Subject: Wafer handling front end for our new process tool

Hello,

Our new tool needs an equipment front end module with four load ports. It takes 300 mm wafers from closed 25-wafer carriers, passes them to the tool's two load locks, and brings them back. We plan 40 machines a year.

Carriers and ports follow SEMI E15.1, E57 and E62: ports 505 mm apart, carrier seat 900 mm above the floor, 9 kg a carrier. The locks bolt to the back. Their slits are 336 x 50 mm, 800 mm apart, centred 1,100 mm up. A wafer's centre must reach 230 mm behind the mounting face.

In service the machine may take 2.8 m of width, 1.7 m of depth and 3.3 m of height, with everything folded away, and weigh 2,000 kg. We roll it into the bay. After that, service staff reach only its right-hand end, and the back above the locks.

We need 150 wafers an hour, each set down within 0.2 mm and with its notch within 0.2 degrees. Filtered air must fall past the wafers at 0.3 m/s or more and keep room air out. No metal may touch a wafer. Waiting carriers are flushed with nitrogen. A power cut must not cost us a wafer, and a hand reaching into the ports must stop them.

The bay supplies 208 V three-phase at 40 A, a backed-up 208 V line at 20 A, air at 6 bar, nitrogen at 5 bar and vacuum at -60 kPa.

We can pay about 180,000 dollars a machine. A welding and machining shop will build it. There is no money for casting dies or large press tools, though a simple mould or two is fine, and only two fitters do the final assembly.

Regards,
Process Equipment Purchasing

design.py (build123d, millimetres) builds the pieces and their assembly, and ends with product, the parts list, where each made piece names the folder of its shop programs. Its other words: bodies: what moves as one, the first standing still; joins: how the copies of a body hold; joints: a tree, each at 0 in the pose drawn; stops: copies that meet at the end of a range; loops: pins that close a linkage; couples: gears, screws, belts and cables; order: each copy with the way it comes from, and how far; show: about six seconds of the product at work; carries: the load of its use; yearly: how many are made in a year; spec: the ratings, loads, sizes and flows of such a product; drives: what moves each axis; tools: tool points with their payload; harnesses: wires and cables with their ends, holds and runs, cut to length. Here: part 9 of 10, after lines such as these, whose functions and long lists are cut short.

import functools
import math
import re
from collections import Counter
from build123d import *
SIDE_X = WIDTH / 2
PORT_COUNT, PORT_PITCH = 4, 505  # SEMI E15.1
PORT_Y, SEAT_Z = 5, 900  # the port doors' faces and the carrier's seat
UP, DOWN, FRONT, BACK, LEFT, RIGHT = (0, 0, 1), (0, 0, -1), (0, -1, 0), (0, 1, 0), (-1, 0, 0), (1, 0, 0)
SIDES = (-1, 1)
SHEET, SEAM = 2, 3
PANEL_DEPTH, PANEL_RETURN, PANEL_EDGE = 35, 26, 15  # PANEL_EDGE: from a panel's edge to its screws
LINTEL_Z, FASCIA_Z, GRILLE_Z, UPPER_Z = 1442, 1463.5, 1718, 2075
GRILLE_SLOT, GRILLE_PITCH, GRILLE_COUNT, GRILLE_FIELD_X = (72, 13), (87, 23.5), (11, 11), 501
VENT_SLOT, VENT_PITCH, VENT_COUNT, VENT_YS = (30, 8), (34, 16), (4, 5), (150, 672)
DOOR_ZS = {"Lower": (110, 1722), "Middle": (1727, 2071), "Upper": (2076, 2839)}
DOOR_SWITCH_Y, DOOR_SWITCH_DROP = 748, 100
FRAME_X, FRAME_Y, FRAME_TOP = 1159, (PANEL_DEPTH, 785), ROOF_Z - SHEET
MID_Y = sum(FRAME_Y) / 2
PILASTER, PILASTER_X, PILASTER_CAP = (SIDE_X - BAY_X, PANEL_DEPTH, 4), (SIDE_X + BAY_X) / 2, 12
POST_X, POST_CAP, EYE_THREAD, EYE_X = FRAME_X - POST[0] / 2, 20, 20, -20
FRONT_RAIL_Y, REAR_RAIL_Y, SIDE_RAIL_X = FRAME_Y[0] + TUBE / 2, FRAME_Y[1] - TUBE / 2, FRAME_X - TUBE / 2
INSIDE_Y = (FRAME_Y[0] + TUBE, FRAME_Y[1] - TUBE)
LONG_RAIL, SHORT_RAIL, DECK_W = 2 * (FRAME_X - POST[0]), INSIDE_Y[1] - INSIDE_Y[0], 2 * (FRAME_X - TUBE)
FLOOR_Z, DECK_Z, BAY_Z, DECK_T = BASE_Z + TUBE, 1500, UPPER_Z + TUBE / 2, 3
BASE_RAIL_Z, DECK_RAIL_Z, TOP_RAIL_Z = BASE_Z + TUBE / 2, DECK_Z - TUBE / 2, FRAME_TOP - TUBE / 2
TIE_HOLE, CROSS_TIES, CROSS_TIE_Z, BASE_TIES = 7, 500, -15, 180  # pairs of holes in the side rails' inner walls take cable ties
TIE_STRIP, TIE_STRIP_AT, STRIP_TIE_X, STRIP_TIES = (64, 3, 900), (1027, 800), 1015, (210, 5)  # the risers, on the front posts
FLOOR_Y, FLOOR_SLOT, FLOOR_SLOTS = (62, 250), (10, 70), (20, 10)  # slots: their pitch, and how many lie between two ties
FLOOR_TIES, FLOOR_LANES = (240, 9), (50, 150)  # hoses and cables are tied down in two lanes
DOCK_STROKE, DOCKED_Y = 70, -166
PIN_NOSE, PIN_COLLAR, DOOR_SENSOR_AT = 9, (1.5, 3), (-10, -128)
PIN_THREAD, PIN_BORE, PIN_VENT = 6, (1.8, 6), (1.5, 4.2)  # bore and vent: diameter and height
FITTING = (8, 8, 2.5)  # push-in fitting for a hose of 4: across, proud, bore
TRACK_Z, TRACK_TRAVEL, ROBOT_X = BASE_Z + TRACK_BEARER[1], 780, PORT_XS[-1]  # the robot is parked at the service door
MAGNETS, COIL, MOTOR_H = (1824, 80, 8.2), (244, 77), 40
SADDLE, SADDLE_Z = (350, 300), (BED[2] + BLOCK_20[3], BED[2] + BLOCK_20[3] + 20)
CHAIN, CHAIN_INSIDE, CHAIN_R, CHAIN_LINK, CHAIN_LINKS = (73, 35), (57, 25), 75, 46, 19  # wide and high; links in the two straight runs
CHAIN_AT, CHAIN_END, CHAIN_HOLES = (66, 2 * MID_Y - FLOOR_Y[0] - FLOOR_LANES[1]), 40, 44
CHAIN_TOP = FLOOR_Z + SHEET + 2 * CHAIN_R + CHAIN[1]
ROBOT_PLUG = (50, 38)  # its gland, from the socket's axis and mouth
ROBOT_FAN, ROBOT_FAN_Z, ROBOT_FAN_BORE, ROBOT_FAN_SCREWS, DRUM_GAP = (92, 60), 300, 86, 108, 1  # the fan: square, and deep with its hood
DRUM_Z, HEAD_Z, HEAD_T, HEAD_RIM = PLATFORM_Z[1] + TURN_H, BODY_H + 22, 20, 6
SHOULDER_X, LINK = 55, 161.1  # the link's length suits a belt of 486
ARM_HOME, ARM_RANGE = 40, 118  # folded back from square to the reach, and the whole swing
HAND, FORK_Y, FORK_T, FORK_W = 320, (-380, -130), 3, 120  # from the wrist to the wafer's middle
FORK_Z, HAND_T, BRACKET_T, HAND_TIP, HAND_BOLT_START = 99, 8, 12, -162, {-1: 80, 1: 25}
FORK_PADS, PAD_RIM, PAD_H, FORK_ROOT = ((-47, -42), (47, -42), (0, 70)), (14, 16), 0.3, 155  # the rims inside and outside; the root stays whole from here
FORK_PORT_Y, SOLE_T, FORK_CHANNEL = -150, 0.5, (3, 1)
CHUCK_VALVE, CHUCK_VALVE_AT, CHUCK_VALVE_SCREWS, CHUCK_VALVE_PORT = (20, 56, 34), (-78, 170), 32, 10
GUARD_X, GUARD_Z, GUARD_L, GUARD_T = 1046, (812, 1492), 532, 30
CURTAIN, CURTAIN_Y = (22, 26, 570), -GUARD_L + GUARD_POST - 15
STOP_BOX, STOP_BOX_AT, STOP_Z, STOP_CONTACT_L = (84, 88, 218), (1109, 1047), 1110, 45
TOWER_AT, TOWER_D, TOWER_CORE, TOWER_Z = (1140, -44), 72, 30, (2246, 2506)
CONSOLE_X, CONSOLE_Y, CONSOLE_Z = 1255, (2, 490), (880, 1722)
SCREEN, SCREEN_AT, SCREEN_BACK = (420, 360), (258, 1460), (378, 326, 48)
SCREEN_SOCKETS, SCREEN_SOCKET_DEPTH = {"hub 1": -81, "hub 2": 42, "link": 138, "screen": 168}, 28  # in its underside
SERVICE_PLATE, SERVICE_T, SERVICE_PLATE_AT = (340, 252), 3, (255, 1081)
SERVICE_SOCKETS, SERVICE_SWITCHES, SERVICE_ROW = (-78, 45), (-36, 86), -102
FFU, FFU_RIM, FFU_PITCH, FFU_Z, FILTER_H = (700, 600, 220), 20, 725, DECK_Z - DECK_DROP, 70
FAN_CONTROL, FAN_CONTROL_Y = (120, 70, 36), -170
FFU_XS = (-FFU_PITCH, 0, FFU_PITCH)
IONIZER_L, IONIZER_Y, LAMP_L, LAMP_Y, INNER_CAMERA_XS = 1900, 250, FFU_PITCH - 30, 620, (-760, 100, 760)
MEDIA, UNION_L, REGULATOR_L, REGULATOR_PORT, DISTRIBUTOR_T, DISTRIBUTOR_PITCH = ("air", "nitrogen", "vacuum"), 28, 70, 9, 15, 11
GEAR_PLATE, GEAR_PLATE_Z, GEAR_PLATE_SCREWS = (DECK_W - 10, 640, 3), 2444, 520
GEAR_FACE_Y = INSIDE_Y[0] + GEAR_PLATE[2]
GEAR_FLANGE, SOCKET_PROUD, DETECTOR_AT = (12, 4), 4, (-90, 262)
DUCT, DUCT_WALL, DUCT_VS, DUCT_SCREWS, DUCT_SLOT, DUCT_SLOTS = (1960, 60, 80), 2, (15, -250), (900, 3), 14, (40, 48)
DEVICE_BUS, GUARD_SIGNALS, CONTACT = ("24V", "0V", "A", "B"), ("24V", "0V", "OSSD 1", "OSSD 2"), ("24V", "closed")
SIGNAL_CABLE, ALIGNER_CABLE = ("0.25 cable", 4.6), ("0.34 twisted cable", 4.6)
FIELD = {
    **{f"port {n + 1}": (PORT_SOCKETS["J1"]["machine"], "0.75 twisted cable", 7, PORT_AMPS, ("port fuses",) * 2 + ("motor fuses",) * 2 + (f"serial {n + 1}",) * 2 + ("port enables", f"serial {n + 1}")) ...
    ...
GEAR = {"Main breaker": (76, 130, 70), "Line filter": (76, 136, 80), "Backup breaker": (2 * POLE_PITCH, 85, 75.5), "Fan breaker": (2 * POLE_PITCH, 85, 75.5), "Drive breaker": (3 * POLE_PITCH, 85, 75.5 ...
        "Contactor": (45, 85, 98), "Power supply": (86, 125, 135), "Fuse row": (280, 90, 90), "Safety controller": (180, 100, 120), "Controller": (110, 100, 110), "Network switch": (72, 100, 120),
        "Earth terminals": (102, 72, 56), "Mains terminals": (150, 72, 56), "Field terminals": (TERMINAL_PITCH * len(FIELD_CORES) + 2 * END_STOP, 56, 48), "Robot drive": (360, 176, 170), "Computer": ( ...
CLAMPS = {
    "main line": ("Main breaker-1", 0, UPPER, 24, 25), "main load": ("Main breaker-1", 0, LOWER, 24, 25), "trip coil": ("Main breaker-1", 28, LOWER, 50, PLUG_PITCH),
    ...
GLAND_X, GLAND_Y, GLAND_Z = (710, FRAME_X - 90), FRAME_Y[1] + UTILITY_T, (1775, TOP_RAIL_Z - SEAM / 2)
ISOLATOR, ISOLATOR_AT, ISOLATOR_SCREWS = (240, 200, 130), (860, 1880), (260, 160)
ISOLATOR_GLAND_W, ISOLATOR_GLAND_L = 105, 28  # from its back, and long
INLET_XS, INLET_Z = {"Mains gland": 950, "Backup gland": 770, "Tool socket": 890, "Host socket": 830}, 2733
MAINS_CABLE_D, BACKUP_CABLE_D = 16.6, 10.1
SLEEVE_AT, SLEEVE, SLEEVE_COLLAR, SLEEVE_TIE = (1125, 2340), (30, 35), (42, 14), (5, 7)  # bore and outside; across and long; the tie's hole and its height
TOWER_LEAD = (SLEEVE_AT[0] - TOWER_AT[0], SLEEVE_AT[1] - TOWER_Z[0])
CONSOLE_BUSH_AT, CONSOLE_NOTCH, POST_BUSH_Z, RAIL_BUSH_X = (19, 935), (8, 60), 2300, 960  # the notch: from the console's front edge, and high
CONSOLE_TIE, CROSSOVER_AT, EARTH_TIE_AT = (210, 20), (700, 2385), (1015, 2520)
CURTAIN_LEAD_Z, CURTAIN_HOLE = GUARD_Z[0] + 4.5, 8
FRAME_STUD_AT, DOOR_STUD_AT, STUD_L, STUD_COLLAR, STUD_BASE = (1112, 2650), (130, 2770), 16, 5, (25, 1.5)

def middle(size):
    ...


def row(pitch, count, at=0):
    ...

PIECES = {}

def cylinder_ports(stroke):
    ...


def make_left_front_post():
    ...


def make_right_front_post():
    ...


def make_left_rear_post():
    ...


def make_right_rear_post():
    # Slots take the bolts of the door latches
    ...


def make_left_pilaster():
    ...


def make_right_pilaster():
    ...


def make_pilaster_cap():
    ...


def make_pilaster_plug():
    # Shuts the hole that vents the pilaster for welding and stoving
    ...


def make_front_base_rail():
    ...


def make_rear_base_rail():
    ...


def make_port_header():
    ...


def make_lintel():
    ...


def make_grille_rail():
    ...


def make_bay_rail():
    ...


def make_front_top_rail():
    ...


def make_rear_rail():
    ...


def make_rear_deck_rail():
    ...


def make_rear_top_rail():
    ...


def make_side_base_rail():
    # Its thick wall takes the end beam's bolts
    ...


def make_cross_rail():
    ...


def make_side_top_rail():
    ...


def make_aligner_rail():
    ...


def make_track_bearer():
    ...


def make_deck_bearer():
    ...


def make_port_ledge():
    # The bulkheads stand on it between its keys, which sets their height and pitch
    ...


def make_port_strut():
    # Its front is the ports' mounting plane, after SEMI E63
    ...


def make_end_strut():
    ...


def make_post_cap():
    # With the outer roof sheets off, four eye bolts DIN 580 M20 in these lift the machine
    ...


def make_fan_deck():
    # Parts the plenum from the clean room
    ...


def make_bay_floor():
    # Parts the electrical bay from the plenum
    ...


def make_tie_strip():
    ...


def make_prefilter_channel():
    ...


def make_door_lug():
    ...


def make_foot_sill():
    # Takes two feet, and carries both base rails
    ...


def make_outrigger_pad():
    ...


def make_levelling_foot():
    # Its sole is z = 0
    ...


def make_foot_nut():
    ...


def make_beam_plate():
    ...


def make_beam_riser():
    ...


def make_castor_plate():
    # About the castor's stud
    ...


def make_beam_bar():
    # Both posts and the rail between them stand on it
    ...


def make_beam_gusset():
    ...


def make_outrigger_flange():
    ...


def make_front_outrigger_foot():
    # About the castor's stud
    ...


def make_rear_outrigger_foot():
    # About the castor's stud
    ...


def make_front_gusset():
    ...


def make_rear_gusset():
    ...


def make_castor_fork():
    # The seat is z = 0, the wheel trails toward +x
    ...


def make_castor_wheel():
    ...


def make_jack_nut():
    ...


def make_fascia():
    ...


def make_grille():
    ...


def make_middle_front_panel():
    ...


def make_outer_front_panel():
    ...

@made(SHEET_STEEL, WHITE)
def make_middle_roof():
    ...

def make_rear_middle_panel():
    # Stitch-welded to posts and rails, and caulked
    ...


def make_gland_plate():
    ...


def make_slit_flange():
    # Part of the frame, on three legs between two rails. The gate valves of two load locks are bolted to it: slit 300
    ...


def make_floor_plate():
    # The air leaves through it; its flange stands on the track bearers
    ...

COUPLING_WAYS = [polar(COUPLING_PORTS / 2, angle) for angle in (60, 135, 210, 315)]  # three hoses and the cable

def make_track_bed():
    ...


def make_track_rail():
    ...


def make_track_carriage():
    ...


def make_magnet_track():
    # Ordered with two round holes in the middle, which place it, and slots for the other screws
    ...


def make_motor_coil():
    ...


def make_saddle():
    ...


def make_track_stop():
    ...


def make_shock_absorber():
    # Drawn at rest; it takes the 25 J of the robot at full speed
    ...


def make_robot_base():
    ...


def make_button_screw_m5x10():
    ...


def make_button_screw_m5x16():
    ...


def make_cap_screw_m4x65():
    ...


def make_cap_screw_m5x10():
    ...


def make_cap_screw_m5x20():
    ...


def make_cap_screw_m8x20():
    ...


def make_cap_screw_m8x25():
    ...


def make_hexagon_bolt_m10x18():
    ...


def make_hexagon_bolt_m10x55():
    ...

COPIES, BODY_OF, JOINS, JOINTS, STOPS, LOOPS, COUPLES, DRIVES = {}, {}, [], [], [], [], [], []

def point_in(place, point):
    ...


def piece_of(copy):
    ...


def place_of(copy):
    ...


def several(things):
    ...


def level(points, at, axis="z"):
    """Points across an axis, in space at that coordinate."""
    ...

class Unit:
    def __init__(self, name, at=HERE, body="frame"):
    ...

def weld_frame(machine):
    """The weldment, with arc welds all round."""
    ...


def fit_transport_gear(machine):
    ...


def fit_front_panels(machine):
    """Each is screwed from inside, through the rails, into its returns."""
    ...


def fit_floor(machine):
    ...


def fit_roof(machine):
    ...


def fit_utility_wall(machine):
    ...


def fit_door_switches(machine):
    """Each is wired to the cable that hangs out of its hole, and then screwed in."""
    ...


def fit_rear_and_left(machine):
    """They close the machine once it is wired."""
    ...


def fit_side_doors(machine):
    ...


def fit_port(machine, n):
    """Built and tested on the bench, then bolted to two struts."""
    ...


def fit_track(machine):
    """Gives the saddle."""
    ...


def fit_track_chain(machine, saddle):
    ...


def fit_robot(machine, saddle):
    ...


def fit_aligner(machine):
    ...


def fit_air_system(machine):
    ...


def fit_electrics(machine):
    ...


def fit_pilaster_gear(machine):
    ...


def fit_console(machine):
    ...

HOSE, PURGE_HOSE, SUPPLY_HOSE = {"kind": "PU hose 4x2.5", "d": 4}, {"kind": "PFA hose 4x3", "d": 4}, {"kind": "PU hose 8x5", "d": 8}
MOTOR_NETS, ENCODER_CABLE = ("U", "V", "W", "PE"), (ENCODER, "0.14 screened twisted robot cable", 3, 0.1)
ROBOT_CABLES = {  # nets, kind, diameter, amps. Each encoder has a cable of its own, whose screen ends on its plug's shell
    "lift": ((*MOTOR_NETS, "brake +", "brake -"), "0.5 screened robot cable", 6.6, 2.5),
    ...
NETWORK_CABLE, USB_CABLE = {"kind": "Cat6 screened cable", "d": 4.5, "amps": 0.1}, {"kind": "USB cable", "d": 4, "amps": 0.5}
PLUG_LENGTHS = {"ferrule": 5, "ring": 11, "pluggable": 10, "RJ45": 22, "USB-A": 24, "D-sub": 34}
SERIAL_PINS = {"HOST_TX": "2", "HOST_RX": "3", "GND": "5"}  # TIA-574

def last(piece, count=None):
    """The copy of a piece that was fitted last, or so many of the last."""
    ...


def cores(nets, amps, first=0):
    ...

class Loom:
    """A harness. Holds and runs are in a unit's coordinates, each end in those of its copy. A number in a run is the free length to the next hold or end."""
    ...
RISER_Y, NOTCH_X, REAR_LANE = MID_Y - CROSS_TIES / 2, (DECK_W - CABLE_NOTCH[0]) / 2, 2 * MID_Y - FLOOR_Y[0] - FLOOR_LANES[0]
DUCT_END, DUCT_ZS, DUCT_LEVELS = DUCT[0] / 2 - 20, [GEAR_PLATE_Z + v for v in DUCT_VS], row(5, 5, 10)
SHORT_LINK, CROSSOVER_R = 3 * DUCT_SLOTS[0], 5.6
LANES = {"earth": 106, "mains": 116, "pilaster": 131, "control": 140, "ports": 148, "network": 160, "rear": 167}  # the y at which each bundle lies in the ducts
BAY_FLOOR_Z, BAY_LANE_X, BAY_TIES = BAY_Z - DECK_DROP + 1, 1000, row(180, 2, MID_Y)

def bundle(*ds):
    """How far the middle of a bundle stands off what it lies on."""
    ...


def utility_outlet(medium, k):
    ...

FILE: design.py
class Trunk(Loom):
    """A harness on the frame. r is how far its middle stands off."""

    def tied(self, *via):
        self.run(*via, cover="ties")

    def straight(self, names, pitch):
        for start, end in zip(names, names[1:]):
            self.tied(start, pitch + 0.5, end)

    def start(self, name):
        """Where the free length begins, behind a plug or at a hold."""
        end = self.ends.get(name)
        return Vector(end["at"]) + Vector(end["out"]) * PLUG_LENGTHS.get(end["by"].split()[0], 0) if end else Vector(self.holds[name]["at"])

    def led(self, start, *via, bend=30, **words):
        """A run along its points, cut to the length that bends of this radius leave."""
        *points, end = via
        way = [self.start(start), *map(Vector, points), self.start(end)]
        legs = [b - a for a, b in zip(way, way[1:])]
        turns = [math.radians(a.get_angle(b)) for a, b in zip(legs, legs[1:])]
        length = sum(leg.length for leg in legs) - bend * sum(2 * math.tan(turn / 2) - turn for turn in turns)
        self.run(start, round(length + 1), *points, end, **words)

    def dressed(self, start, *via, bend=8, inside=None):
        """Bent by hand at its points. inside: the duct in which it lies."""
        self.led(start, *via, bend=max(bend, 7 * self.girth(start)), **({"in": inside} if inside else {"dressed": True}))

    def clamps(self, group, name=None, shift=0, **words):
        """An end on a group of clamps, so many clamps from its middle, or in a socket."""
        (copy, u, side, w, kind), name = CLAMPS[group], name or group
        high, out = GEAR[piece_of(copy)][1] / 2, (0, side, 0)
        if isinstance(kind, str):
            self.end(name, kind, copy, (u, side * (high + SOCKET_PROUD), w), out, row=BACK, keyed="by a marker sleeve and its length", **words)
        else:
            self.end(name, "ferrule", copy, (u + shift * kind, side * high, w), out, row=LEFT, pitch=kind, **words)
        return name

    def terminals(self, name, **words):
        """A field cable, from the lower side of its terminals."""
        self.link(name, f"{name} feed", name, *FIELD[name][:4])
        return self.clamps(f"{name} feed", **words)

    def field_lead(self, name, copy, at, out):
        self.end(name, "lead", copy, at, out)
        return self.terminals(name, fitted_in_place=True)

    def field_cable(self, name, copy, at, out):
        """It is drawn in first, and then wired to the unit's terminals."""
        self.end(name, "screw", copy, at, out, pitch=1, fitted_in_place=True)
        return self.terminals(name, fitted_in_place=True)

    def network_cable(self, name, copy, socket):
        """Through a unit's hollow stud to its terminals; it gets its plug once it is drawn in."""
        self.end(name, "spring", copy, PIECES[piece_of(copy)]["threads"][0]["to"], DOWN, fitted_in_place=True)
        self.cables.append({**NETWORK_CABLE, "from": socket, "to": name})
        return self.clamps(socket, fitted_in_place=True)

    def girth(self, *ends):
        return bundle(*(cable["d"] for cable in self.cables if {cable["from"], cable["to"]} & set(ends)))

    def duct_of(self, end):
        return int(self.ends[end]["at"][2] < DUCT_ZS[0] and self.ends[end]["out"] == DOWN)

    def into_duct(self, end, z):
        """The way from an end between the nearest two fingers of its duct, to this height in it."""
        x, y, start = self.ends[end]["at"]
        slot, wall = min(row(*DUCT_SLOTS), key=lambda u: abs(u - x)), DUCT_ZS[self.duct_of(end)] - self.ends[end]["out"][2] * DUCT[1] / 2
        return [(slot, y, wall + (start - wall) / 4)] * (abs(slot - x) > 1) + [(slot, y, z)]

    def along_duct(self, side, y, ends, r=0):
        """The cables of these ends lie loose in their duct, and are bundled where they leave it on this side."""
        k, name = self.duct_of(ends[0]), f"duct {self.duct_of(ends[0]) + 1}"
        z = DUCT_ZS[k] - DUCT[1] / 2 + DUCT_WALL + (r or self.girth(*ends))
        self.tape(name, f"Wiring duct-{k + 1}", (side * DUCT_END, y, z), RIGHT)
        for end in ends:
            self.dressed(end, *self.into_duct(end, z), name, inside=f"Wiring duct-{k + 1}")
        return name

    def over_bay_floor(self, side, ends, r):
        """From the lower duct to the rear notch. Gives the two holds on the floor."""
        x, z, out, names = side * BAY_LANE_X, BAY_FLOOR_Z + r, self.along_duct(side, LANES["rear"], ends), ("bay front", "bay rear")
        for name, y in zip(names, BAY_TIES):
            self.tape(name, "Bay floor-1", (x, y, z), BACK)
        self.led(out, (x + 15 * side, *self.holds[out]["at"][1:]), (x, BAY_TIES[0] - 40, z), names[0], bend=45, cover="ties")
        self.led(*names, cover="ties")
        self.tied(names[1], 285, (side * 1050, 610, 2140), (side * NOTCH_X, 655, UPPER_Z + 30), "bay")
        return names

    def on_floor(self, name, x, y, r, along=RIGHT):
        self.hold(name, (x, y, FLOOR_Z + SHEET + r), along, tie=f"Floor plate-{1 + (y > MID_Y)}")
        return name

    def through_decks(self, side, y, r):
        """Down a corner of the plenum, tied to each cross rail."""
        for k, (name, z) in enumerate((("deck", DECK_RAIL_Z), ("plenum", GRILLE_Z), ("bay", UPPER_Z))):
            self.hold(name, (side * (DECK_W / 2 - r), y, z + CROSS_TIE_Z), DOWN, tie=f"Cross rail-{k + 1 + 3 * (side > 0)}")
        self.tied("bay", UPPER_Z - GRILLE_Z + 0.5, "plenum", GRILLE_Z - DECK_RAIL_Z + 0.5, "deck")

    def riser(self, side, r):
        """Through the decks and down a tie strip. Gives the last hold."""
        names = [f"riser {k + 1}" for k in range(STRIP_TIES[1])]
        self.through_decks(side, RISER_Y, r)
        for name, z in zip(names, reversed(row(*STRIP_TIES, TIE_STRIP_AT[1]))):
            self.hold(name, (side * STRIP_TIE_X, INSIDE_Y[0] + TIE_STRIP[1] + r, z), DOWN, tie=f"Tie strip-{1 + (side > 0)}")
        self.tied("deck", 260, names[0])
        self.straight(names, STRIP_TIES[0])
        return names[-1]

    def past_track(self, side, r):
        names = ("side front", "side rear")
        for name, y in zip(names, row(BASE_TIES, 2, MID_Y)):
            self.hold(name, (side * (DECK_W / 2 - r), y, BASE_RAIL_Z), BACK, tie=f"Side base rail-{1 + (side > 0)}")
        self.straight(names, BASE_TIES)


def wire_ports(machine, after):
    """The cables come down the right riser, the hoses round the track's end; both go along the front floor plate to the couplings."""
    for k, medium in enumerate(MEDIA):
        loom = Loom(f"{medium.capitalize()} inlet", machine, last("Vacuum distributor"))
        loom.hose(medium, (f"Utility union-{k + 1}", (0, 0, -UNION_L), DOWN), (f"Regulator-{k + 1}", (0, REGULATOR_PORT, -REGULATOR_L), DOWN), SUPPLY_HOSE)
        loom.run(f"{medium} feed", 175, medium)
    loom, d, hoses, lane = Trunk("Ports", machine, after), FIELD["port 1"][2], [HOSE["d"]] * len(MEDIA), FLOOR_Y[0] + FLOOR_LANES[1]
    *ways, socket = COUPLING_WAYS
    xs, r = row(*FLOOR_TIES)[1:-1], bundle(*[d] * PORT_COUNT)
    ties = [loom.on_floor(f"floor {k + 1}", x, lane, bundle(*[d, *hoses] * (k // 2 + 1))) for k, x in enumerate(xs)]
    loom.straight(ties, FLOOR_TIES[0])
    for k, (coupling, tie) in enumerate(zip(last("Port coupling", PORT_COUNT), ties[::2])):
        name, branch = f"port {k + 1}", 260 - 20 * k
        loom.end(name, "M17 8", coupling, (*socket, 18), UP, keyed="by the length of its branch")
        loom.run(tie, branch - 8, name)
        for medium, at in zip(("nitrogen", "air", "vacuum"), ways):
            loom.hose(f"{medium} {k + 1}", utility_outlet(medium, k), (coupling, (*at, 8 + FITTING[1]), UP))
            loom.run(f"{medium} {k + 1} feed", 152 + 70 * MEDIA.index(medium), "rear")
            loom.run(tie, branch + 42, f"{medium} {k + 1}")
    loom.tied(loom.along_duct(1, LANES["ports"], [loom.terminals(f"port {k + 1}") for k in range(PORT_COUNT)]), 200, "bay")
    loom.tied(loom.riser(1, r), 420, (930, 170, 215), ties[-1])
    r = bundle(*hoses * PORT_COUNT)
    loom.past_track(1, r)
    loom.tied(loom.on_floor("rear", row(*FLOOR_TIES)[-1], REAR_LANE, r), 290, (1055, 670, 174), "side rear")
    loom.tied("side front", 435, (1060, 235, 172), (980, lane + 4, 180), ties[-1])


def wire_track(machine, after):
    """From the drive down the left riser, round the track's end and through the chain, to coil and robot. The vacuum comes along the rear floor plate, and goes on to the aligner."""
    loom, plug, valve = Trunk("Track", machine, after), last("Robot plug"), last("Chuck valve")
    cables, first = {"coil": (MOTOR_NETS, "0.75 screened robot cable", 7, 4.5), "coil encoder": ENCODER_CABLE, "exhaust": (("24V", "0V", "OK"), "0.25 robot cable", 3.6, 0.2), **ROBOT_CABLES}, 0
    loom.end("robot", "heavy-duty 40", plug, (ROBOT_PLUG[0], 0, ROBOT_PLUG[1]), RIGHT, on=last("Robot socket"), drawn=plug)
    loom.end("coil", "lead", last("Motor coil"), (-COIL[0] / 2, 28, 20), LEFT)
    loom.end("coil encoder", "lead", last("Motor coil"), (-COIL[0] / 2, 16, 20), LEFT)
    loom.end("exhaust", "lead", last("Robot fan"), (ROBOT_FAN[0] / 2, -36, 20), RIGHT)
    for name, cable in cables.items():
        loom.link(name, "robot" if name in ROBOT_CABLES else name, loom.clamps(f"{name} feed", fitted_in_place=True), *cable, first)
        first += len(cable[0]) * (name in ROBOT_CABLES)
    r, y = bundle(HOSE["d"], *(cable[2] for cable in cables.values())), CHAIN_AT[1]
    loom.past_track(-1, r)
    ties = [loom.on_floor(f"floor {k + 1}", x, y, r) for k, x in enumerate(row(*FLOOR_TIES)[1:5])]
    loom.straight(ties, FLOOR_TIES[0])
    loom.hold("tow", (ROBOT_X, y, CHAIN_TOP - r), RIGHT, tie=last("Chain end"))
    loom.tied(loom.along_duct(-1, RISER_Y, [f"{name} feed" for name in cables]), 455, (-NOTCH_X, RISER_Y, 2320), "bay")
    loom.tied(loom.riser(-1, r), 380, (-1070, 180, 205), "side front")
    loom.tied("side rear", 440, (-1060, y - 20, 174), (-980, y, 182), ties[0])
    loom.run(ties[-1], round(CHAIN_LINKS * CHAIN_LINK + 2 * CHAIN_AT[0] + math.pi * CHAIN_R), "tow", chain=True)
    loom.tied("tow", 370, "robot")
    x, z = ROBOT_X - SADDLE[0] / 2 - loom.girth("coil", "coil encoder"), TRACK_Z + middle(SADDLE_Z)
    loom.tape("saddle", last("Saddle"), (x, MID_Y + 115, z), FRONT)
    loom.led("tow", (x + 50, y, CHAIN_TOP - r), (x, y, z), "saddle", bend=55)
    for name in ("coil", "coil encoder"):
        loom.led("saddle", (x, *loom.ends[name]["at"][1:]), name, bend=55)
    loom.run("tow", 250, "exhaust")
    loom.end("vacuum feed", "fitting", *utility_outlet("vacuum", PORT_COUNT))
    loom.cables.append({**HOSE, "from": "vacuum feed", "to": "robot"})
    loom.hose("valve", utility_outlet("vacuum", PORT_COUNT + 1), (valve, (0, CHUCK_VALVE[1] / 2 + FITTING[1], CHUCK_VALVE_PORT), BACK))
    rear = [loom.on_floor(f"rear {k + 1}", x, REAR_LANE, HOSE["d"] / 2 * (1 + (k > 2)) + 0.2) for k, x in enumerate(row(*FLOOR_TIES)[:7])]
    loom.straight(rear, FLOOR_TIES[0])
    for k, z in enumerate(row(200, 5, 700)):
        loom.tape(f"post {k + 1}", "Left rear post-1", (-1060, INSIDE_Y[1] - 2.2, z), UP)
        loom.run(f"post {k}" if k else rear[0], 200.5, f"post {k + 1}")
    for name in ("vacuum feed", "valve feed"):
        loom.run(name, 305, rear[-1])
    loom.run(rear[3], 180, (-300, y + 50, 172), ties[2])
    loom.run("post 5", 180, "valve")
    loom = Loom("Chuck", machine, valve)
    loom.hose("chuck", (valve, (0, -CHUCK_VALVE[1] / 2 - FITTING[1], CHUCK_VALVE_PORT), FRONT), (last("Union case"), (0, 0, 22 + FITTING[1]), UP))
    loom.run("chuck feed", 185, "chuck")


def wire_fans(machine, after):
    """Supply and bus go to the left fan, and from each to the next."""
    cable, y = (("L1", "L2", "PE"), "1.5 screened cable", 7.6), MID_Y + FAN_CONTROL_Y
    boxes, r = sorted(last("Fan box", len(FFU_XS)), key=lambda copy: place_of(copy).position.X), bundle(cable[2], FIELD["fan bus"][2])
    for k, (box, x) in enumerate(zip(boxes, FFU_XS)):
        loom, z = Trunk(f"Fan {k + 1}", machine, after), FFU_Z + FFU[2] + r
        links = {"fans": ("M12 power 3", *cable, 1.5 * (len(boxes) - k)), "fan bus": ("M12 3", *FIELD["fan bus"][:4])}
        loom.tape("top", box, (x - 280, y, z), RIGHT)
        for (name, (plug, *link)), v in zip(links.items(), row(28, 2, FAN_CONTROL_Y)):
            inlet, outlet = (((side * FAN_CONTROL[0] / 2, v, FFU[2] + FAN_CONTROL[2] / 2), (side, 0, 0)) for side in SIDES)
            loom.end(name, plug, box, *inlet, fitted_in_place=not k)
            loom.link(name, f"{name} feed", name, *link)
            loom.run("top", 179, name)
            if k:
                loom.end(f"{name} feed", plug, boxes[k - 1], *outlet, keyed="pins at one end, sockets at the other")
                loom.run(f"{name} feed", 179, "before")
        if k:
            loom.tape("before", boxes[k - 1], (x - FFU_PITCH + 280, y, z), RIGHT)
            loom.run("before", 166, "top")
        else:
            loom.tape("notch", "Cross rail-3", (r - DECK_W / 2, 198, UPPER_Z), DOWN)
            loom.run(loom.along_duct(-1, LANES["mains"], [loom.clamps(f"{name} feed") for name in links]), 212, "notch", 425, "top")


def wire_clean_room(machine, after):
    """Over the bay's floor and down at the left rear post, to aligner, lamp and ionizer."""
    loom = Trunk("Clean room", machine, after)
    users = {"stepper": (last("Stepper case"), (-18, 0, -48), LEFT), "notch": (last("Notch sensor"), (-15, 23, 30), LEFT), "valve": (last("Chuck valve"), (0, CHUCK_VALVE[1] / 2, 26), BACK),
             "lamp": (last("Lamp"), (-LAMP_L / 2, 0, 13), LEFT), "ionizer": (last("Ionizer"), (-IONIZER_L / 2, 0, 20), LEFT), "pressure": (last("Pressure sensor"), (0, 16, 32), BACK)}
    feeds = [loom.field_lead(name, *lead) for name, lead in users.items()]
    loom.over_bay_floor(-1, feeds, loom.girth(*feeds))
    loom.through_decks(-1, MID_Y + CROSS_TIES / 2, loom.girth(*feeds))
    loom.tape("post", "Left rear post-1", (-NOTCH_X, INSIDE_Y[1] - 5, 1360), DOWN)
    loom.run("deck", 122, "post")
    for name, length in {"stepper": 180, "notch": 205, "valve": 220}.items():
        loom.run("post", length, name)
    for k, x in enumerate(row(200, 3, -700)):
        loom.tape(f"rail {k + 1}", "Rear deck rail-1", (x, INSIDE_Y[1] - (4.8 if k < 2 else 2.5), DECK_RAIL_Z - 15), RIGHT)
    loom.run("deck", 250, (-1040, 675, 1405), "rail 1", 200.5, "rail 2", 200.5, "rail 3", 200, "lamp")
    loom.run("rail 2", 145, "pressure")
    for k, y in enumerate(row(-180, 2, 450)):
        loom.tape(f"side {k + 1}", "Cross rail-1", (2.5 - DECK_W / 2, y, DECK_RAIL_Z - 15), FRONT)
    loom.run("deck", 175, (-NOTCH_X, 615, 1412), "side 1", 181, "side 2", 210, "ionizer")


class Panel(Trunk):
    """Wiring between the gear: one wire to a clamp, loose in the ducts."""

    def __init__(self, name, unit, after):
        super().__init__(name, unit, after)
        self.links = {}

    def wire(self, start, end, nets, mm2, amps, colour="black"):
        for net in nets:
            shade = "green-yellow" if net.endswith("PE") else "white" if net.endswith(("0V", "GND")) else colour
            self.links.setdefault((start, end, None, net if mm2 >= 4 else None), []).append((net, f"{mm2} mm2 {shade}", 0 if net.endswith("PE") else amps))

    def screened(self, start, end, nets, mm2, d, amps):
        self.links.setdefault((start, end, (mm2, d, amps), None), []).extend(nets)

    def patch(self, start, end):
        self.cables.append({**NETWORK_CABLE, "from": self.clamps(start), "to": self.clamps(end)})
        self.through_ducts(start, end)

    def through_ducts(self, start, end):
        """A short link only crosses its duct. From one duct to the other, wires pass a tie on the plate, and over the mounting rail."""
        ducts, along = [self.duct_of(name) for name in (start, end)], abs(self.into_duct(start, 0)[-1][0] - self.into_duct(end, 0)[-1][0])
        level = DUCT_LEVELS[-1 if self.girth(start) > 1 else len(self.runs) % len(DUCT_LEVELS)] * (along > SHORT_LINK)
        first, second = (self.into_duct(name, DUCT_ZS[k] + level * self.ends[name]["out"][2]) for name, k in zip((start, end), ducts))
        if ducts[0] != ducts[1]:
            (x, tie_z), y = CROSSOVER_AT, GEAR_FACE_Y + CROSSOVER_R
            self.hold("crossover", (x, y, tie_z), UP, tie=last("Gear plate"))
            for name, way in ((start, first), (end, second)):
                z = way[-1][2]
                self.dressed(name, *way, (x, LANES["mains"], z), (x, y + 10, tie_z + math.copysign(35, z - tie_z)), "crossover")
        elif along:
            self.dressed(start, *first, *reversed(second), end, inside=f"Wiring duct-{ducts[0] + 1}" if along > SHORT_LINK else None)
        else:
            self.dressed(start, *first[:-1], *second[:-1], end)

    def lay(self):
        """Each link takes the next free clamps of its two groups."""
        wanted, taken = Counter(group for key, listed in self.links.items() for group in key[:2] * len(listed)), Counter()
        for (*groups, cable, _), listed in self.links.items():
            start, end = (self.clamps(group, f"{group} {taken[group] + 1}", taken[group] + (len(listed) - wanted[group]) / 2) for group in groups)
            taken.update(groups * len(listed))
            if cable:
                pins = SERIAL_PINS if self.ends[end]["by"] == "D-sub 9" else {}
                joined = [[net, pin, pins.get(net.split()[-1], pin), colour, amps] for net, pin, _, colour, amps in cores(listed, cable[2])]
                self.cables.append({"kind": f"{len(listed)}x{cable[0]} screened cable", "d": cable[1], "from": start, "to": end, "cores": joined})
            else:
                self.wires += [[net, f"{start}.{k + 1}", f"{end}.{k + 1}", *wire] for k, (net, *wire) in enumerate(listed)]
            self.through_ducts(start, end)


def phases(stage, which=(1, 2, 3)):
    return [f"{stage} L{n}" for n in which]


def wire_inlets(machine, after):
    """Each supply comes up to the isolator, and goes on through its gland straight to its breaker, and its earth to the terminals."""
    for name, gland, nets, mm2, d, amps in (("main", "Mains gland", phases("main"), 10, MAINS_CABLE_D, 40), ("backup", "Backup gland", phases("backup", (1, 2)), 4, BACKUP_CABLE_D, 20)):
        x, y, z, listed = INLET_XS[gland], GLAND_Y + ISOLATOR_GLAND_W, INLET_Z, cores([*nets, f"{name} PE"], amps)
        line, load_side = ((last("Isolator"), (ISOLATOR_AT[0] - x, side * (ISOLATOR[1] / 2 + ISOLATOR_GLAND_L), ISOLATOR_GLAND_W), (0, side, 0)) for side in SIDES)
        cable = {"kind": f"{len(listed)}x{mm2} cable", "d": d, "cores": listed}
        loom = Trunk(f"{name.capitalize()} supply", machine, after)
        loom.ends["supply"] = {"by": "open", "at": (x, y, ISOLATOR_AT[1] - ISOLATOR[1]), "out": UP}
        loom.end("isolator", "screw", *line, pitch=1, fitted_in_place=True)
        loom.cables.append({**cable, "from": "supply", "to": "isolator"})
        loom.run("supply", 70, "isolator")
        loom = Trunk(f"{name.capitalize()} inlet", machine, after)
        loom.end("isolator", "screw", *load_side, pitch=1, fitted_in_place=True)
        loom.ends["jacket"] = {"by": "strip", "at": (x, RISER_Y + 100, z), "along": FRONT, "out": FRONT}
        loom.hold("gland", (x, GLAND_Y + 15, z), FRONT, by=last(gland))
        loom.cables.append({**cable, "from": "isolator", "to": "jacket"})
        for net, pin, _, colour, load in listed:
            loom.wires.append([net, f"jacket.{pin}", f"{name} line.{pin}" if load else f"{name} earth.1", f"{mm2} mm2 {colour}", load])
        loom.led("isolator", (x, y, z), "gland", bend=70)
        loom.led("gland", "jacket")
        for end in map(loom.clamps, (f"{name} line", f"{name} earth")):
            loom.led("jacket", (x, RISER_Y + 70, z), (*loom.ends[end]["at"][:2], z + 25), end)


def wire_mains(machine, after):
    """Up to the branch breakers the wires are sized for the main breaker's 40 A, and behind them for these."""
    drive_amps, supply_amps, fan_amps = 4.2, 2.6, 4.5
    switched, whole = drive_amps + supply_amps, drive_amps + supply_amps + fan_amps
    loom = Panel("Mains", machine, after)
    loom.wire("main load", "filter line", phases("isolated"), 10, whole)
    loom.wire("filter load", "phases in", phases("filtered"), 10, whole)
    for n in (1, 2, 3):
        loom.wire("phases out", "drive line", phases("filtered", [n]), 10, switched)
        loom.wire("phases out", "fan line", phases("filtered", [n] * (n < 3)), 10, fan_amps)
    loom.wire("drive load", "contactor 1 line", phases("fused"), 1.5, switched)
    loom.wire("contactor 1 load", "contactor 2 line", phases("between"), 1.5, switched)
    loom.wire("contactor 2 load", "switched in", phases("switched"), 1.5, switched)
    loom.screened("switched drive", "drive mains", [*phases("switched"), "switched PE"], 1.5, 8.5, drive_amps)
    loom.wire("switched supply", "motor supply in", [*phases("switched", (2, 3)), "switched PE"], 1.5, supply_amps)
    loom.wire("fan load", "fans terminals", phases("fans", (1, 2)), 1.5, fan_amps)
    loom.wire("backup load", "control supply in", phases("backed", (1, 2)), 4, supply_amps, "orange")
    for start, end, net, mm2 in (("heavy", "filter earth", "filter", 10), ("heavy", "control supply in", "backed", 4), ("light", "switched in", "switched", 1.5), ("light", "fans terminals", "fans", 1.5),
                                 ("light", "control supply bond", "control return", 4), ("light", "motor supply bond", "motor return", 4)):
        loom.wire(f"{start} earths", end, [f"{net} PE"], mm2, 0)
    loom.lay()


def wire_earth(machine, after):
    """To a stud on the frame, and along the hinge to one on the door of the bay."""
    loom = Trunk("Earth", machine, after)
    feed, (x, z), r = loom.clamps("frame earths"), EARTH_TIE_AT, 4.6
    for k, (name, mm2, axis) in enumerate((("frame", 10, BACK), ("door", 4, LEFT))):
        loom.end(name, "ring M6", last(f"{name.capitalize()} earth stud"), (0, 0, STUD_COLLAR), FRONT, row=axis)
        loom.wires.append([f"{name} PE", f"{feed}.{k + 1}", f"{name}.1", f"{mm2} mm2 flex green-yellow"])
    loom.hold("plate", (x, GEAR_FACE_Y + r, z), UP, tie=last("Gear plate"))
    out = loom.along_duct(1, LANES["earth"], [feed], r)
    loom.led(out, (x, *loom.holds[out]["at"][1:]), "plate", cover="ties")
    loom.dressed("plate", (x, GEAR_FACE_Y + r, z + 40), (FRAME_STUD_AT[0], GEAR_FACE_Y + r, FRAME_STUD_AT[1] - 55), "frame", bend=17)
    loom.run("plate", 370, (x + 40, DOOR_STUD_AT[0] + 25, z + 100), (FRAME_X - 15, DOOR_STUD_AT[0] + 25, z + 140), "door")


def wire_controls(machine, after):
    loom, blue = Panel("Controls", machine, after), "dark blue"
    for name, amps in (("control", 15), ("motor", 20)):
        loom.wire(f"{name} supply out", f"{name} fuses in", [f"{name} 24V", f"{name} 0V"], 6, amps, blue)
    for end, amps in {"safety supply": 1.5, "controller supply": 1.5, "switch supply": 1, "drive supply": 1.5, "computer supply": 2.5}.items():
        loom.wire("gear fuses", end, [f"{end} {net}" for net in DEVICE_BUS[:2]], 0.75, amps, blue)
    loom.wire("torque off", "drive halt", ["torque off 1", "torque off 2", "torque off 0V"], 0.5, 0.02, blue)
    loom.wire("contactors", "trip coil", ["trip hold", "trip 0V"], 0.5, 0.1, blue)
    for n in (1, 2):
        loom.wire("contactors", f"contactor {n} coil", [f"contactor {n} {net}" for net in ("on", "0V", "test", "open")], 0.5, 0.25, blue)
    for name, (nets, _, _, loads, onward) in FIELD.items():
        for net, amps, end in zip(nets, several(loads) * len(nets), several(onward) * len(nets)):
            if end.startswith(("serial", "bus")):
                loom.screened(f"{name} terminals", end, [f"{name} {net}"], 0.14, 3.9, 0.02)
            else:
                loom.wire(f"{name} terminals", end, [f"{name} {net}"], 0.75 if end.endswith("fuses") else 0.5, amps if end.endswith(("fuses", "outputs")) else min(amps, 0.1), blue)
    loom.lay()
    loom = Panel("Network", machine, after)
    for k, name in enumerate(("computer", "drive", "controller")):
        loom.patch(f"switch {k + 1}", f"{name} net")
    loom = Trunk("Smoke detector", machine, after)
    loom.end("smoke", "lead", last("Smoke detector"), (50, 0, 12), RIGHT)
    loom.link("smoke", loom.clamps("smoke input"), "smoke", ("24V", "0V", "clear"), *SIGNAL_CABLE, 0.02)
    loom.led("smoke", (*loom.ends["smoke input"]["at"][:2], GEAR_PLATE_Z + DETECTOR_AT[1]), "smoke input", bend=50)


def wire_console(loom, machine, after):
    """Below the hinge the cables cross in a bow from the pilaster's grommet. Gives their ends on the terminals, and on the computer."""
    screen, case, (y, z) = last("Screen case"), last("Console case"), CONSOLE_BUSH_AT
    mouths = {name: (screen, (u, -SCREEN_BACK[1] / 2 - SOCKET_PROUD, -SCREEN_SOCKET_DEPTH), FRONT) for name, u in SCREEN_SOCKETS.items()}
    loom.end("screen", "pluggable 5.08 2", *mouths["screen"], row=BACK, fitted_in_place=True)
    loom.end("link", "RJ45", *mouths["link"], row=BACK, fitted_in_place=True)
    loom.cables.append({**NETWORK_CABLE, "from": "screen link", "to": "link"})
    feeds = [loom.terminals("screen")] + [loom.field_cable(name, switch, (0, 0, -12), DOWN) for name, switch in zip(("mute", "reset"), last("Service switch", 2))]
    wall, behind, row_z, rise = CONSOLE_X - SHEET, CONSOLE_X - SCREEN_SOCKET_DEPTH, SERVICE_PLATE_AT[1] + SERVICE_ROW, SCREEN_AT[0] + SCREEN_SOCKETS["screen"]
    loom.hold("grommet", (SIDE_X - 2, y, z), RIGHT, by=last("Grommet"))
    x, low = CONSOLE_X - CONSOLE_TIE[1], CONSOLE_Z[0] + SHEET + loom.girth("link", *feeds)
    loom.hold("console", (x, CONSOLE_TIE[0], low), BACK, tie=case)
    loom.tape("rise", case, (wall - loom.girth("link", "screen"), rise, SERVICE_PLATE_AT[1] + 50), UP)
    loom.run("grommet", 250, (behind, y + 20, z), "console", cover="black braid")
    loom.led("console", (x, rise, low), "rise", bend=60)
    for name in ("screen", "link"):
        loom.led("rise", (wall - 5, rise, SERVICE_PLATE_AT[1] + 80), (behind, SCREEN_AT[0] + SCREEN_SOCKETS[name], SERVICE_PLATE_AT[1] + 160), name)
    loom.led("mute", (behind - 5, loom.ends["mute"]["at"][1], row_z), (behind - 5, 280, row_z), (x, 280, low), "console", bend=20)
    loom.led("reset", (behind - 5, loom.ends["reset"]["at"][1], row_z), (x, 320, low), "console", bend=20)
    for k, socket in enumerate(last("Service socket", 2)):
        lead = Trunk(f"Service socket {k + 1}", machine, last("Service switch"))
        lead.end("socket", "lead", socket, (0, 0, -12), DOWN)
        lead.end("hub", "USB-A", *mouths[f"hub {k + 1}"], row=BACK)
        lead.cables.append({**USB_CABLE, "from": "hub", "to": "socket"})
        lead.led("socket", (behind - 10, *lead.ends["socket"]["at"][1:]), "hub", bend=25)
    return feeds, loom.clamps("screen link", fitted_in_place=True)


def wire_pilasters(machine, after):
    """Each pilaster is the raceway for what stands on it, up to the sleeve into the bay. The curtain's lead lies in the slot under its guard."""
    for k, (side, name, curtain) in enumerate(zip(SIDES, ("Left", "Right"), ("sender", "receiver"))):
        loom, stop_name, y = Trunk(f"{name} pilaster", machine, after), f"{name.lower()} stop", PANEL_DEPTH - 2 * PILASTER[2]
        feeds = [loom.field_cable(stop_name, f"Stop body-{2 - k}", (0, 0, -STOP_CONTACT_L), DOWN), loom.field_cable(curtain, last(f"Curtain {curtain}"), (-CURTAIN[2] / 2, 0, 16), LEFT)]
        slot = [f"guard {j + 1}" for j in range(3)]
        for hold, at in zip(slot, row(150, 3, -210)):
            loom.hold(hold, (side * GUARD_X, at, CURTAIN_LEAD_Z), BACK, by="glue", on=f"Guard rail-{2 * k + 1}")
        low = GUARD_Z[0] - 18
        loom.led(curtain, (*loom.ends[curtain]["at"][:2], low), (side * GUARD_X, -435, low), (side * GUARD_X, -390, CURTAIN_LEAD_Z), slot[0], bend=20)
        for start, end in zip(slot, slot[1:]):
            loom.run(start, 150.2, end)
        if side < 0:
            feeds.append(loom.field_lead("alarm", last("Fire alarm"), (0, 0, 6), DOWN))
            network, risers = loom.network_cable("camera", last("Camera"), "switch 4"), ("alarm", "camera")
        else:
            more, network = wire_console(loom, machine, after)
            feeds, risers = [*feeds, *more, loom.field_lead("tower", last("Tower lens"), (TOWER_LEAD[0], PILASTER[2] - TOWER_AT[1], TOWER_LEAD[1]), BACK)], ()
        x, z = side * (SLEEVE_AT[0] - SLEEVE[0] / 2 + loom.girth(network, *feeds)), SLEEVE_AT[1]
        loom.hold("sleeve", (x, INSIDE_Y[0] + SLEEVE_TIE[1], z), BACK, tie=f"Cable sleeve-{k + 1}")
        for start in (stop_name, slot[-1], *risers):
            across, _, height = loom.start(start)
            loom.dressed(start, (across, y, height), (side * SLEEVE_AT[0], y - 3, z), "sleeve", bend=20)
        if side > 0:
            loom.led("grommet", (x, *CONSOLE_BUSH_AT), (SLEEVE_AT[0], y - 6, z), "sleeve", bend=25, cover="black braid")
            loom.led("tower", "sleeve")
        for ends, lane in ((feeds, "pilaster"), ([network], "pilaster" if side < 0 else "network")):
            out = loom.along_duct(side, LANES[lane], ends)
            loom.led("sleeve", (x, LANES["control"], z), (side * (DUCT_END + 80), *loom.holds[out]["at"][1:]), out, bend=35, cover="ties")


def wire_rear_post(machine, after):
    """At the right rear post gather the regulators' switches from below, the cameras out of the deck rail, the door switches out of the post, and the two sockets from above."""
    loom, post, inner, y = Trunk("Rear post", machine, after), "Right rear post-1", LONG_RAIL / 2, REAR_RAIL_Y
    switches = [loom.field_cable(f"{medium} switch", f"Regulator-{k + 1}", (0, -17, 20 - REGULATOR_L), FRONT) for k, medium in enumerate(MEDIA)]
    doors = [loom.field_cable(f"{name.lower()} door", f"Door switch-{k + 1}", (0, 0, -25), DOWN) for k, name in enumerate(DOOR_ZS)]
    cameras = [loom.network_cable(f"camera {k + 1}", f"Camera-{k + 1}", f"switch {k + 5}") for k in range(len(INNER_CAMERA_XS))]
    tool, host = loom.field_cable("tool", last("Tool socket"), (0, 0, -12), DOWN), loom.network_cable("host", last("Host socket"), "host net")
    r = loom.girth(*switches, *doors, *cameras, tool, host)
    front, rear = loom.over_bay_floor(1, [*switches, *doors, tool], r)
    landing, out = (BAY_LANE_X, BAY_TIES[1] + 110, BAY_FLOOR_Z + r), loom.along_duct(1, LANES["rear"], [*cameras, host])
    loom.led(front, (BAY_LANE_X, BAY_TIES[0] - 70, landing[2]), (BAY_LANE_X + 25, *loom.holds[out]["at"][1:]), out, bend=45, cover="ties")
    loom.through_decks(1, MID_Y + CROSS_TIES / 2, loom.girth(*switches, *cameras))
    ties, face = [f"post {k + 1}" for k in range(5)], INSIDE_Y[1] - loom.girth(*switches)
    for name, z in zip(ties, row(220, len(ties), 820)):
        loom.tape(name, post, (POST_X, face, z), UP)
    loom.straight(ties, 220)
    loom.led(ties[-1], (POST_X, face, 1310), (NOTCH_X, MID_Y + CROSS_TIES / 2, 1410), "deck", cover="ties")
    for medium in MEDIA:
        x, depth, z = loom.start(f"{medium} switch")
        loom.led(f"{medium} switch", (x, depth, z - 40), (inner - 50, face, z - 40), (POST_X, face, z - 40), ties[0], bend=35)
    loom.hold("rail grommet", (RAIL_BUSH_X, y, DECK_Z - 2), UP, by="Grommet-1")
    for k, x in enumerate(INNER_CAMERA_XS):
        loom.dressed(f"camera {k + 1}", (x, y, DECK_RAIL_Z + 10), (RAIL_BUSH_X, y, DECK_RAIL_Z - 15), "rail grommet", inside="Rear deck rail-1")
    x = inner - loom.girth(*cameras)
    loom.tape("plenum post", post, (x, y, GRILLE_Z + 30), UP)
    loom.led("rail grommet", (RAIL_BUSH_X, y, DECK_Z + 60), (x, y, GRILLE_Z - 40), "plenum post", cover="ties")
    loom.led("plenum post", (x, y, GRILLE_Z + 80), (x - 10, INSIDE_Y[1] - 35, GRILLE_Z + 160), (NOTCH_X, MID_Y + CROSS_TIES / 2, UPPER_Z - 80), "bay", cover="ties")
    loom.hold("post grommet", (inner + 2, y, POST_BUSH_Z), LEFT, by="Grommet-2")
    for name, (_, top) in DOOR_ZS.items():
        loom.led(f"{name.lower()} door", (POST_X, DOOR_SWITCH_Y, top - DOOR_SWITCH_DROP), (POST_X - 15, y, POST_BUSH_Z), "post grommet")
    loom.led("post grommet", (BAY_LANE_X - 10, y, POST_BUSH_Z), landing, rear, bend=40, cover="ties")
    x, y = inner - loom.girth(tool, host), INSIDE_Y[1] + 12
    for name, z in (("high", INLET_Z - 170), ("low", POST_BUSH_Z + 70)):
        loom.tape(name, post, (x, y, z), DOWN)
    for name in ("tool", "host"):
        loom.led(name, (INLET_XS[f"{name.capitalize()} socket"], y - 15, INLET_Z), (x, y, INLET_Z - 90), "high", bend=40)
    loom.led("high", "low", cover="ties")
    loom.led("low", (x, y, POST_BUSH_Z - 60), landing, rear, bend=60, cover="ties")

# ---- The whole machine


def fit_machine():
    machine = Unit("machine")
    weld_frame(machine)
    fit_transport_gear(machine)
    fit_front_panels(machine)
    saddle = fit_track(machine)
    fit_floor(machine)
    fit_robot(machine, saddle)
    fit_track_chain(machine, saddle)
    fit_aligner(machine)
    fit_air_system(machine)
    fit_electrics(machine)
    for wire in (wire_mains, wire_controls):
        wire(machine, last("Smoke detector"))
    for n in range(1, PORT_COUNT + 1):
        fit_port(machine, n)
    fit_roof(machine)
    fit_utility_wall(machine)
    for wire in (wire_ports, wire_track, wire_fans, wire_clean_room):
        wire(machine, "@rear lower wall")
    fit_pilaster_gear(machine)
    fit_door_switches(machine)
    wire_rear_post(machine, "@rear lower wall")
    fit_side_doors(machine)
    fit_console(machine)
    for wire in (wire_pilasters, wire_earth, wire_inlets):
        wire(machine, last("Hinge pin"))
    fit_rear_and_left(machine)
    return machine.steps


def all_ports(joint, value):
    return {f"{joint} {n + 1}": value for n in range(PORT_COUNT)}


def robot_at(x, z, heading):
    """The axes' values that bring the lower fork to this height."""
    return {"track": x - ROBOT_X, "lift": z - (TRACK_Z + SADDLE_Z[1] + HEAD_Z + FORK_Z + FORK_T), "turn": heading}


def flow(medium, bar, clear, inlet, outlet):
    """Inlet and outlet are (copy, point in it); clear: the bore that the way needs."""
    return {"of": medium, "bar": bar, "bore": clear, **{word: point_in(place_of(copy), at) for word, (copy, at) in (("in", inlet), ("out", outlet))}}


def flows():
    air, nitrogen, vacuum = [(union, (0, 0, 8)) for union in last("Utility union", len(MEDIA))]
    grips = [(f"{name} fork-1", (*FORK_PADS[2], FORK_T - 1)) for name in ("Lower", "Upper")] + [("Aligner chuck-1", (0, 0, -2)), ("Registration pin-1", (PIN_NOSE / 2 - 1, 0, PIN_VENT[1]))]
    return [
        flow("air", 0, VENT_SLOT[1], ("Grille-1", (GRILLE_FIELD_X, SHEET, 0)), ("Floor plate-1", ((FLOOR_TIES[0] + FLOOR_SLOTS[0]) / 2, middle(FLOOR_LANES), SHEET))),
        flow("air", 6, FITTING[2], air, ("Dock cylinder-1", (0, 0, cylinder_ports(DOCK_STROKE)[0][1] + 2))),
        flow("nitrogen", 5, FITTING[2], nitrogen, ("Purge nozzle-1", (0, 0, 0))),
        *[flow("air", -0.6, FORK_CHANNEL[1], grip, vacuum) for grip in grips],
    ]


ORDER = fit_machine()
PORT_REACH = MID_Y - PORT_Y - DOCKED_Y
ARM_OUT = round(ARM_HOME + math.degrees(math.asin((PORT_REACH - HAND) / (2 * LINK))), 1)

if __name__ == "__main__":
    assembly = Compound(children=[
        COPIES["Left front post"][0] * make_left_front_post(),  # Left front post-1
        COPIES["Right front post"][0] * make_right_front_post(),  # Right front post-1
        COPIES["Left rear post"][0] * make_left_rear_post(),  # Left rear post-1
        COPIES["Right rear post"][0] * make_right_rear_post(),  # Right rear post-1
        COPIES["Front base rail"][0] * make_front_base_rail(),  # Front base rail-1
        COPIES["Port header"][0] * make_port_header(),  # Port header-1
        COPIES["Grille rail"][0] * make_grille_rail(),  # Grille rail-1
        COPIES["Bay rail"][0] * make_bay_rail(),  # Bay rail-1
        COPIES["Front top rail"][0] * make_front_top_rail(),  # Front top rail-1
        COPIES["Rear base rail"][0] * make_rear_base_rail(),  # Rear base rail-1
        *[at * make_rear_rail() for at in COPIES["Rear rail"]],  # Rear rail
        COPIES["Rear deck rail"][0] * make_rear_deck_rail(),  # Rear deck rail-1
        COPIES["Rear top rail"][0] * make_rear_top_rail(),  # Rear top rail-1
        *[at * make_side_base_rail() for at in COPIES["Side base rail"]],  # Side base rail
        *[at * make_cross_rail() for at in COPIES["Cross rail"]],  # Cross rail
        *[at * make_side_top_rail() for at in COPIES["Side top rail"]],  # Side top rail
        *[at * make_post_cap() for at in COPIES["Post cap"]],  # Post cap
        COPIES["Aligner rail"][0] * make_aligner_rail(),  # Aligner rail-1
        *[at * make_track_bearer() for at in COPIES["Track bearer"]],  # Track bearer
        *[at * make_deck_bearer() for at in COPIES["Deck bearer"]],  # Deck bearer
        COPIES["Fan deck"][0] * make_fan_deck(),  # Fan deck-1
        *[at * make_prefilter_channel() for at in COPIES["Prefilter channel"]],  # Prefilter channel
        COPIES["Bay floor"][0] * make_bay_floor(),  # Bay floor-1
        *[at * make_port_strut() for at in COPIES["Port strut"]],  # Port strut
        *[at * make_end_strut() for at in COPIES["End strut"]],  # End strut
        COPIES["Left pilaster"][0] * make_left_pilaster(),  # Left pilaster-1
        *[at * make_tie_strip() for at in COPIES["Tie strip"]],  # Tie strip
        *[at * make_pilaster_cap() for at in COPIES["Pilaster cap"]],  # Pilaster cap
        *[at * make_outrigger_pad() for at in COPIES["Outrigger pad"]],  # Outrigger pad
        COPIES["Right pilaster"][0] * make_right_pilaster(),  # Right pilaster-1
        COPIES["Gland plate"][0] * make_gland_plate(),  # Gland plate-1
        COPIES["Lintel"][0] * make_lintel(),  # Lintel-1
        *[at * make_door_lug() for at in COPIES["Door lug"]],  # Door lug
        *[at * make_foot_sill() for at in COPIES["Foot sill"]],  # Foot sill
        COPIES["Port ledge"][0] * make_port_ledge(),  # Port ledge-1
        COPIES["Slit flange"][0] * make_slit_flange(),  # Slit flange-1
        COPIES["Rear middle panel"][0] * make_rear_middle_panel(),  # Rear middle panel-1
        *[at * make_levelling_foot() for at in COPIES["Levelling foot"]],  # Levelling foot
        *[at * make_foot_nut() for at in COPIES["Foot nut"]],  # Foot nut
        *[at * make_pilaster_plug() for at in COPIES["Pilaster plug"]],  # Pilaster plug
        *[at * make_beam_plate() for at in COPIES["Beam plate"]],  # Beam plate
        *[at * make_beam_bar() for at in COPIES["Beam bar"]],  # Beam bar
        *[at * make_beam_gusset() for at in COPIES["Beam gusset"]],  # Beam gusset
        *[at * make_beam_riser() for at in COPIES["Beam riser"]],  # Beam riser
        *[at * make_castor_plate() for at in COPIES["Castor plate"]],  # Castor plate
        *[at * make_castor_fork() for at in COPIES["Castor fork"]],  # Castor fork
        *[at * make_castor_wheel() for at in COPIES["Castor wheel"]],  # Castor wheel
        *[at * make_jack_nut() for at in COPIES["Jack nut"]],  # Jack nut
        *[at * make_hexagon_bolt_m10x55() for at in COPIES["Hexagon bolt M10x55"]],  # Hexagon bolt M10x55
        *[at * make_outrigger_flange() for at in COPIES["Outrigger flange"]],  # Outrigger flange
        *[at * make_front_outrigger_foot() for at in COPIES["Front outrigger foot"]],  # Front outrigger foot
        *[at * make_front_gusset() for at in COPIES["Front gusset"]],  # Front gusset
        *[at * make_hexagon_bolt_m10x18() for at in COPIES["Hexagon bolt M10x18"]],  # Hexagon bolt M10x18
        *[at * make_rear_outrigger_foot() for at in COPIES["Rear outrigger foot"]],  # Rear outrigger foot
        *[at * make_rear_gusset() for at in COPIES["Rear gusset"]],  # Rear gusset
        COPIES["Fascia"][0] * make_fascia(),  # Fascia-1
        *[at * make_cap_screw_m4x65() for at in COPIES["Cap screw M4x65"]],  # Cap screw M4x65
        COPIES["Grille"][0] * make_grille(),  # Grille-1
        *[at * make_outer_front_panel() for at in COPIES["Outer front panel"]],  # Outer front panel
        COPIES["Middle front panel"][0] * make_middle_front_panel(),  # Middle front panel-1
        COPIES["Track bed"][0] * make_track_bed(),  # Track bed-1
        *[at * make_track_rail() for at in COPIES["Track rail"]],  # Track rail
        *[at * make_cap_screw_m5x20() for at in COPIES["Cap screw M5x20"]],  # Cap screw M5x20
        *[at * make_track_carriage() for at in COPIES["Track carriage"]],  # Track carriage
        *[at * make_track_stop() for at in COPIES["Track stop"]],  # Track stop
        *[at * make_cap_screw_m8x25() for at in COPIES["Cap screw M8x25"]],  # Cap screw M8x25
        *[at * make_shock_absorber() for at in COPIES["Shock absorber"]],  # Shock absorber
        COPIES["Magnet track"][0] * make_magnet_track(),  # Magnet track-1
        *[at * make_button_screw_m5x16() for at in COPIES["Button screw M5x16"]],  # Button screw M5x16
        COPIES["Motor coil"][0] * make_motor_coil(),  # Motor coil-1
        COPIES["Saddle"][0] * make_saddle(),  # Saddle-1
        *[at * make_cap_screw_m5x10() for at in COPIES["Cap screw M5x10"]],  # Cap screw M5x10
        *[at * make_cap_screw_m8x20() for at in COPIES["Cap screw M8x20"]],  # Cap screw M8x20
        *[at * make_floor_plate() for at in COPIES["Floor plate"]],  # Floor plate
        *[at * make_button_screw_m5x10() for at in COPIES["Button screw M5x10"]],  # Button screw M5x10
        COPIES["Robot base"][0] * make_robot_base(),  # Robot base-1
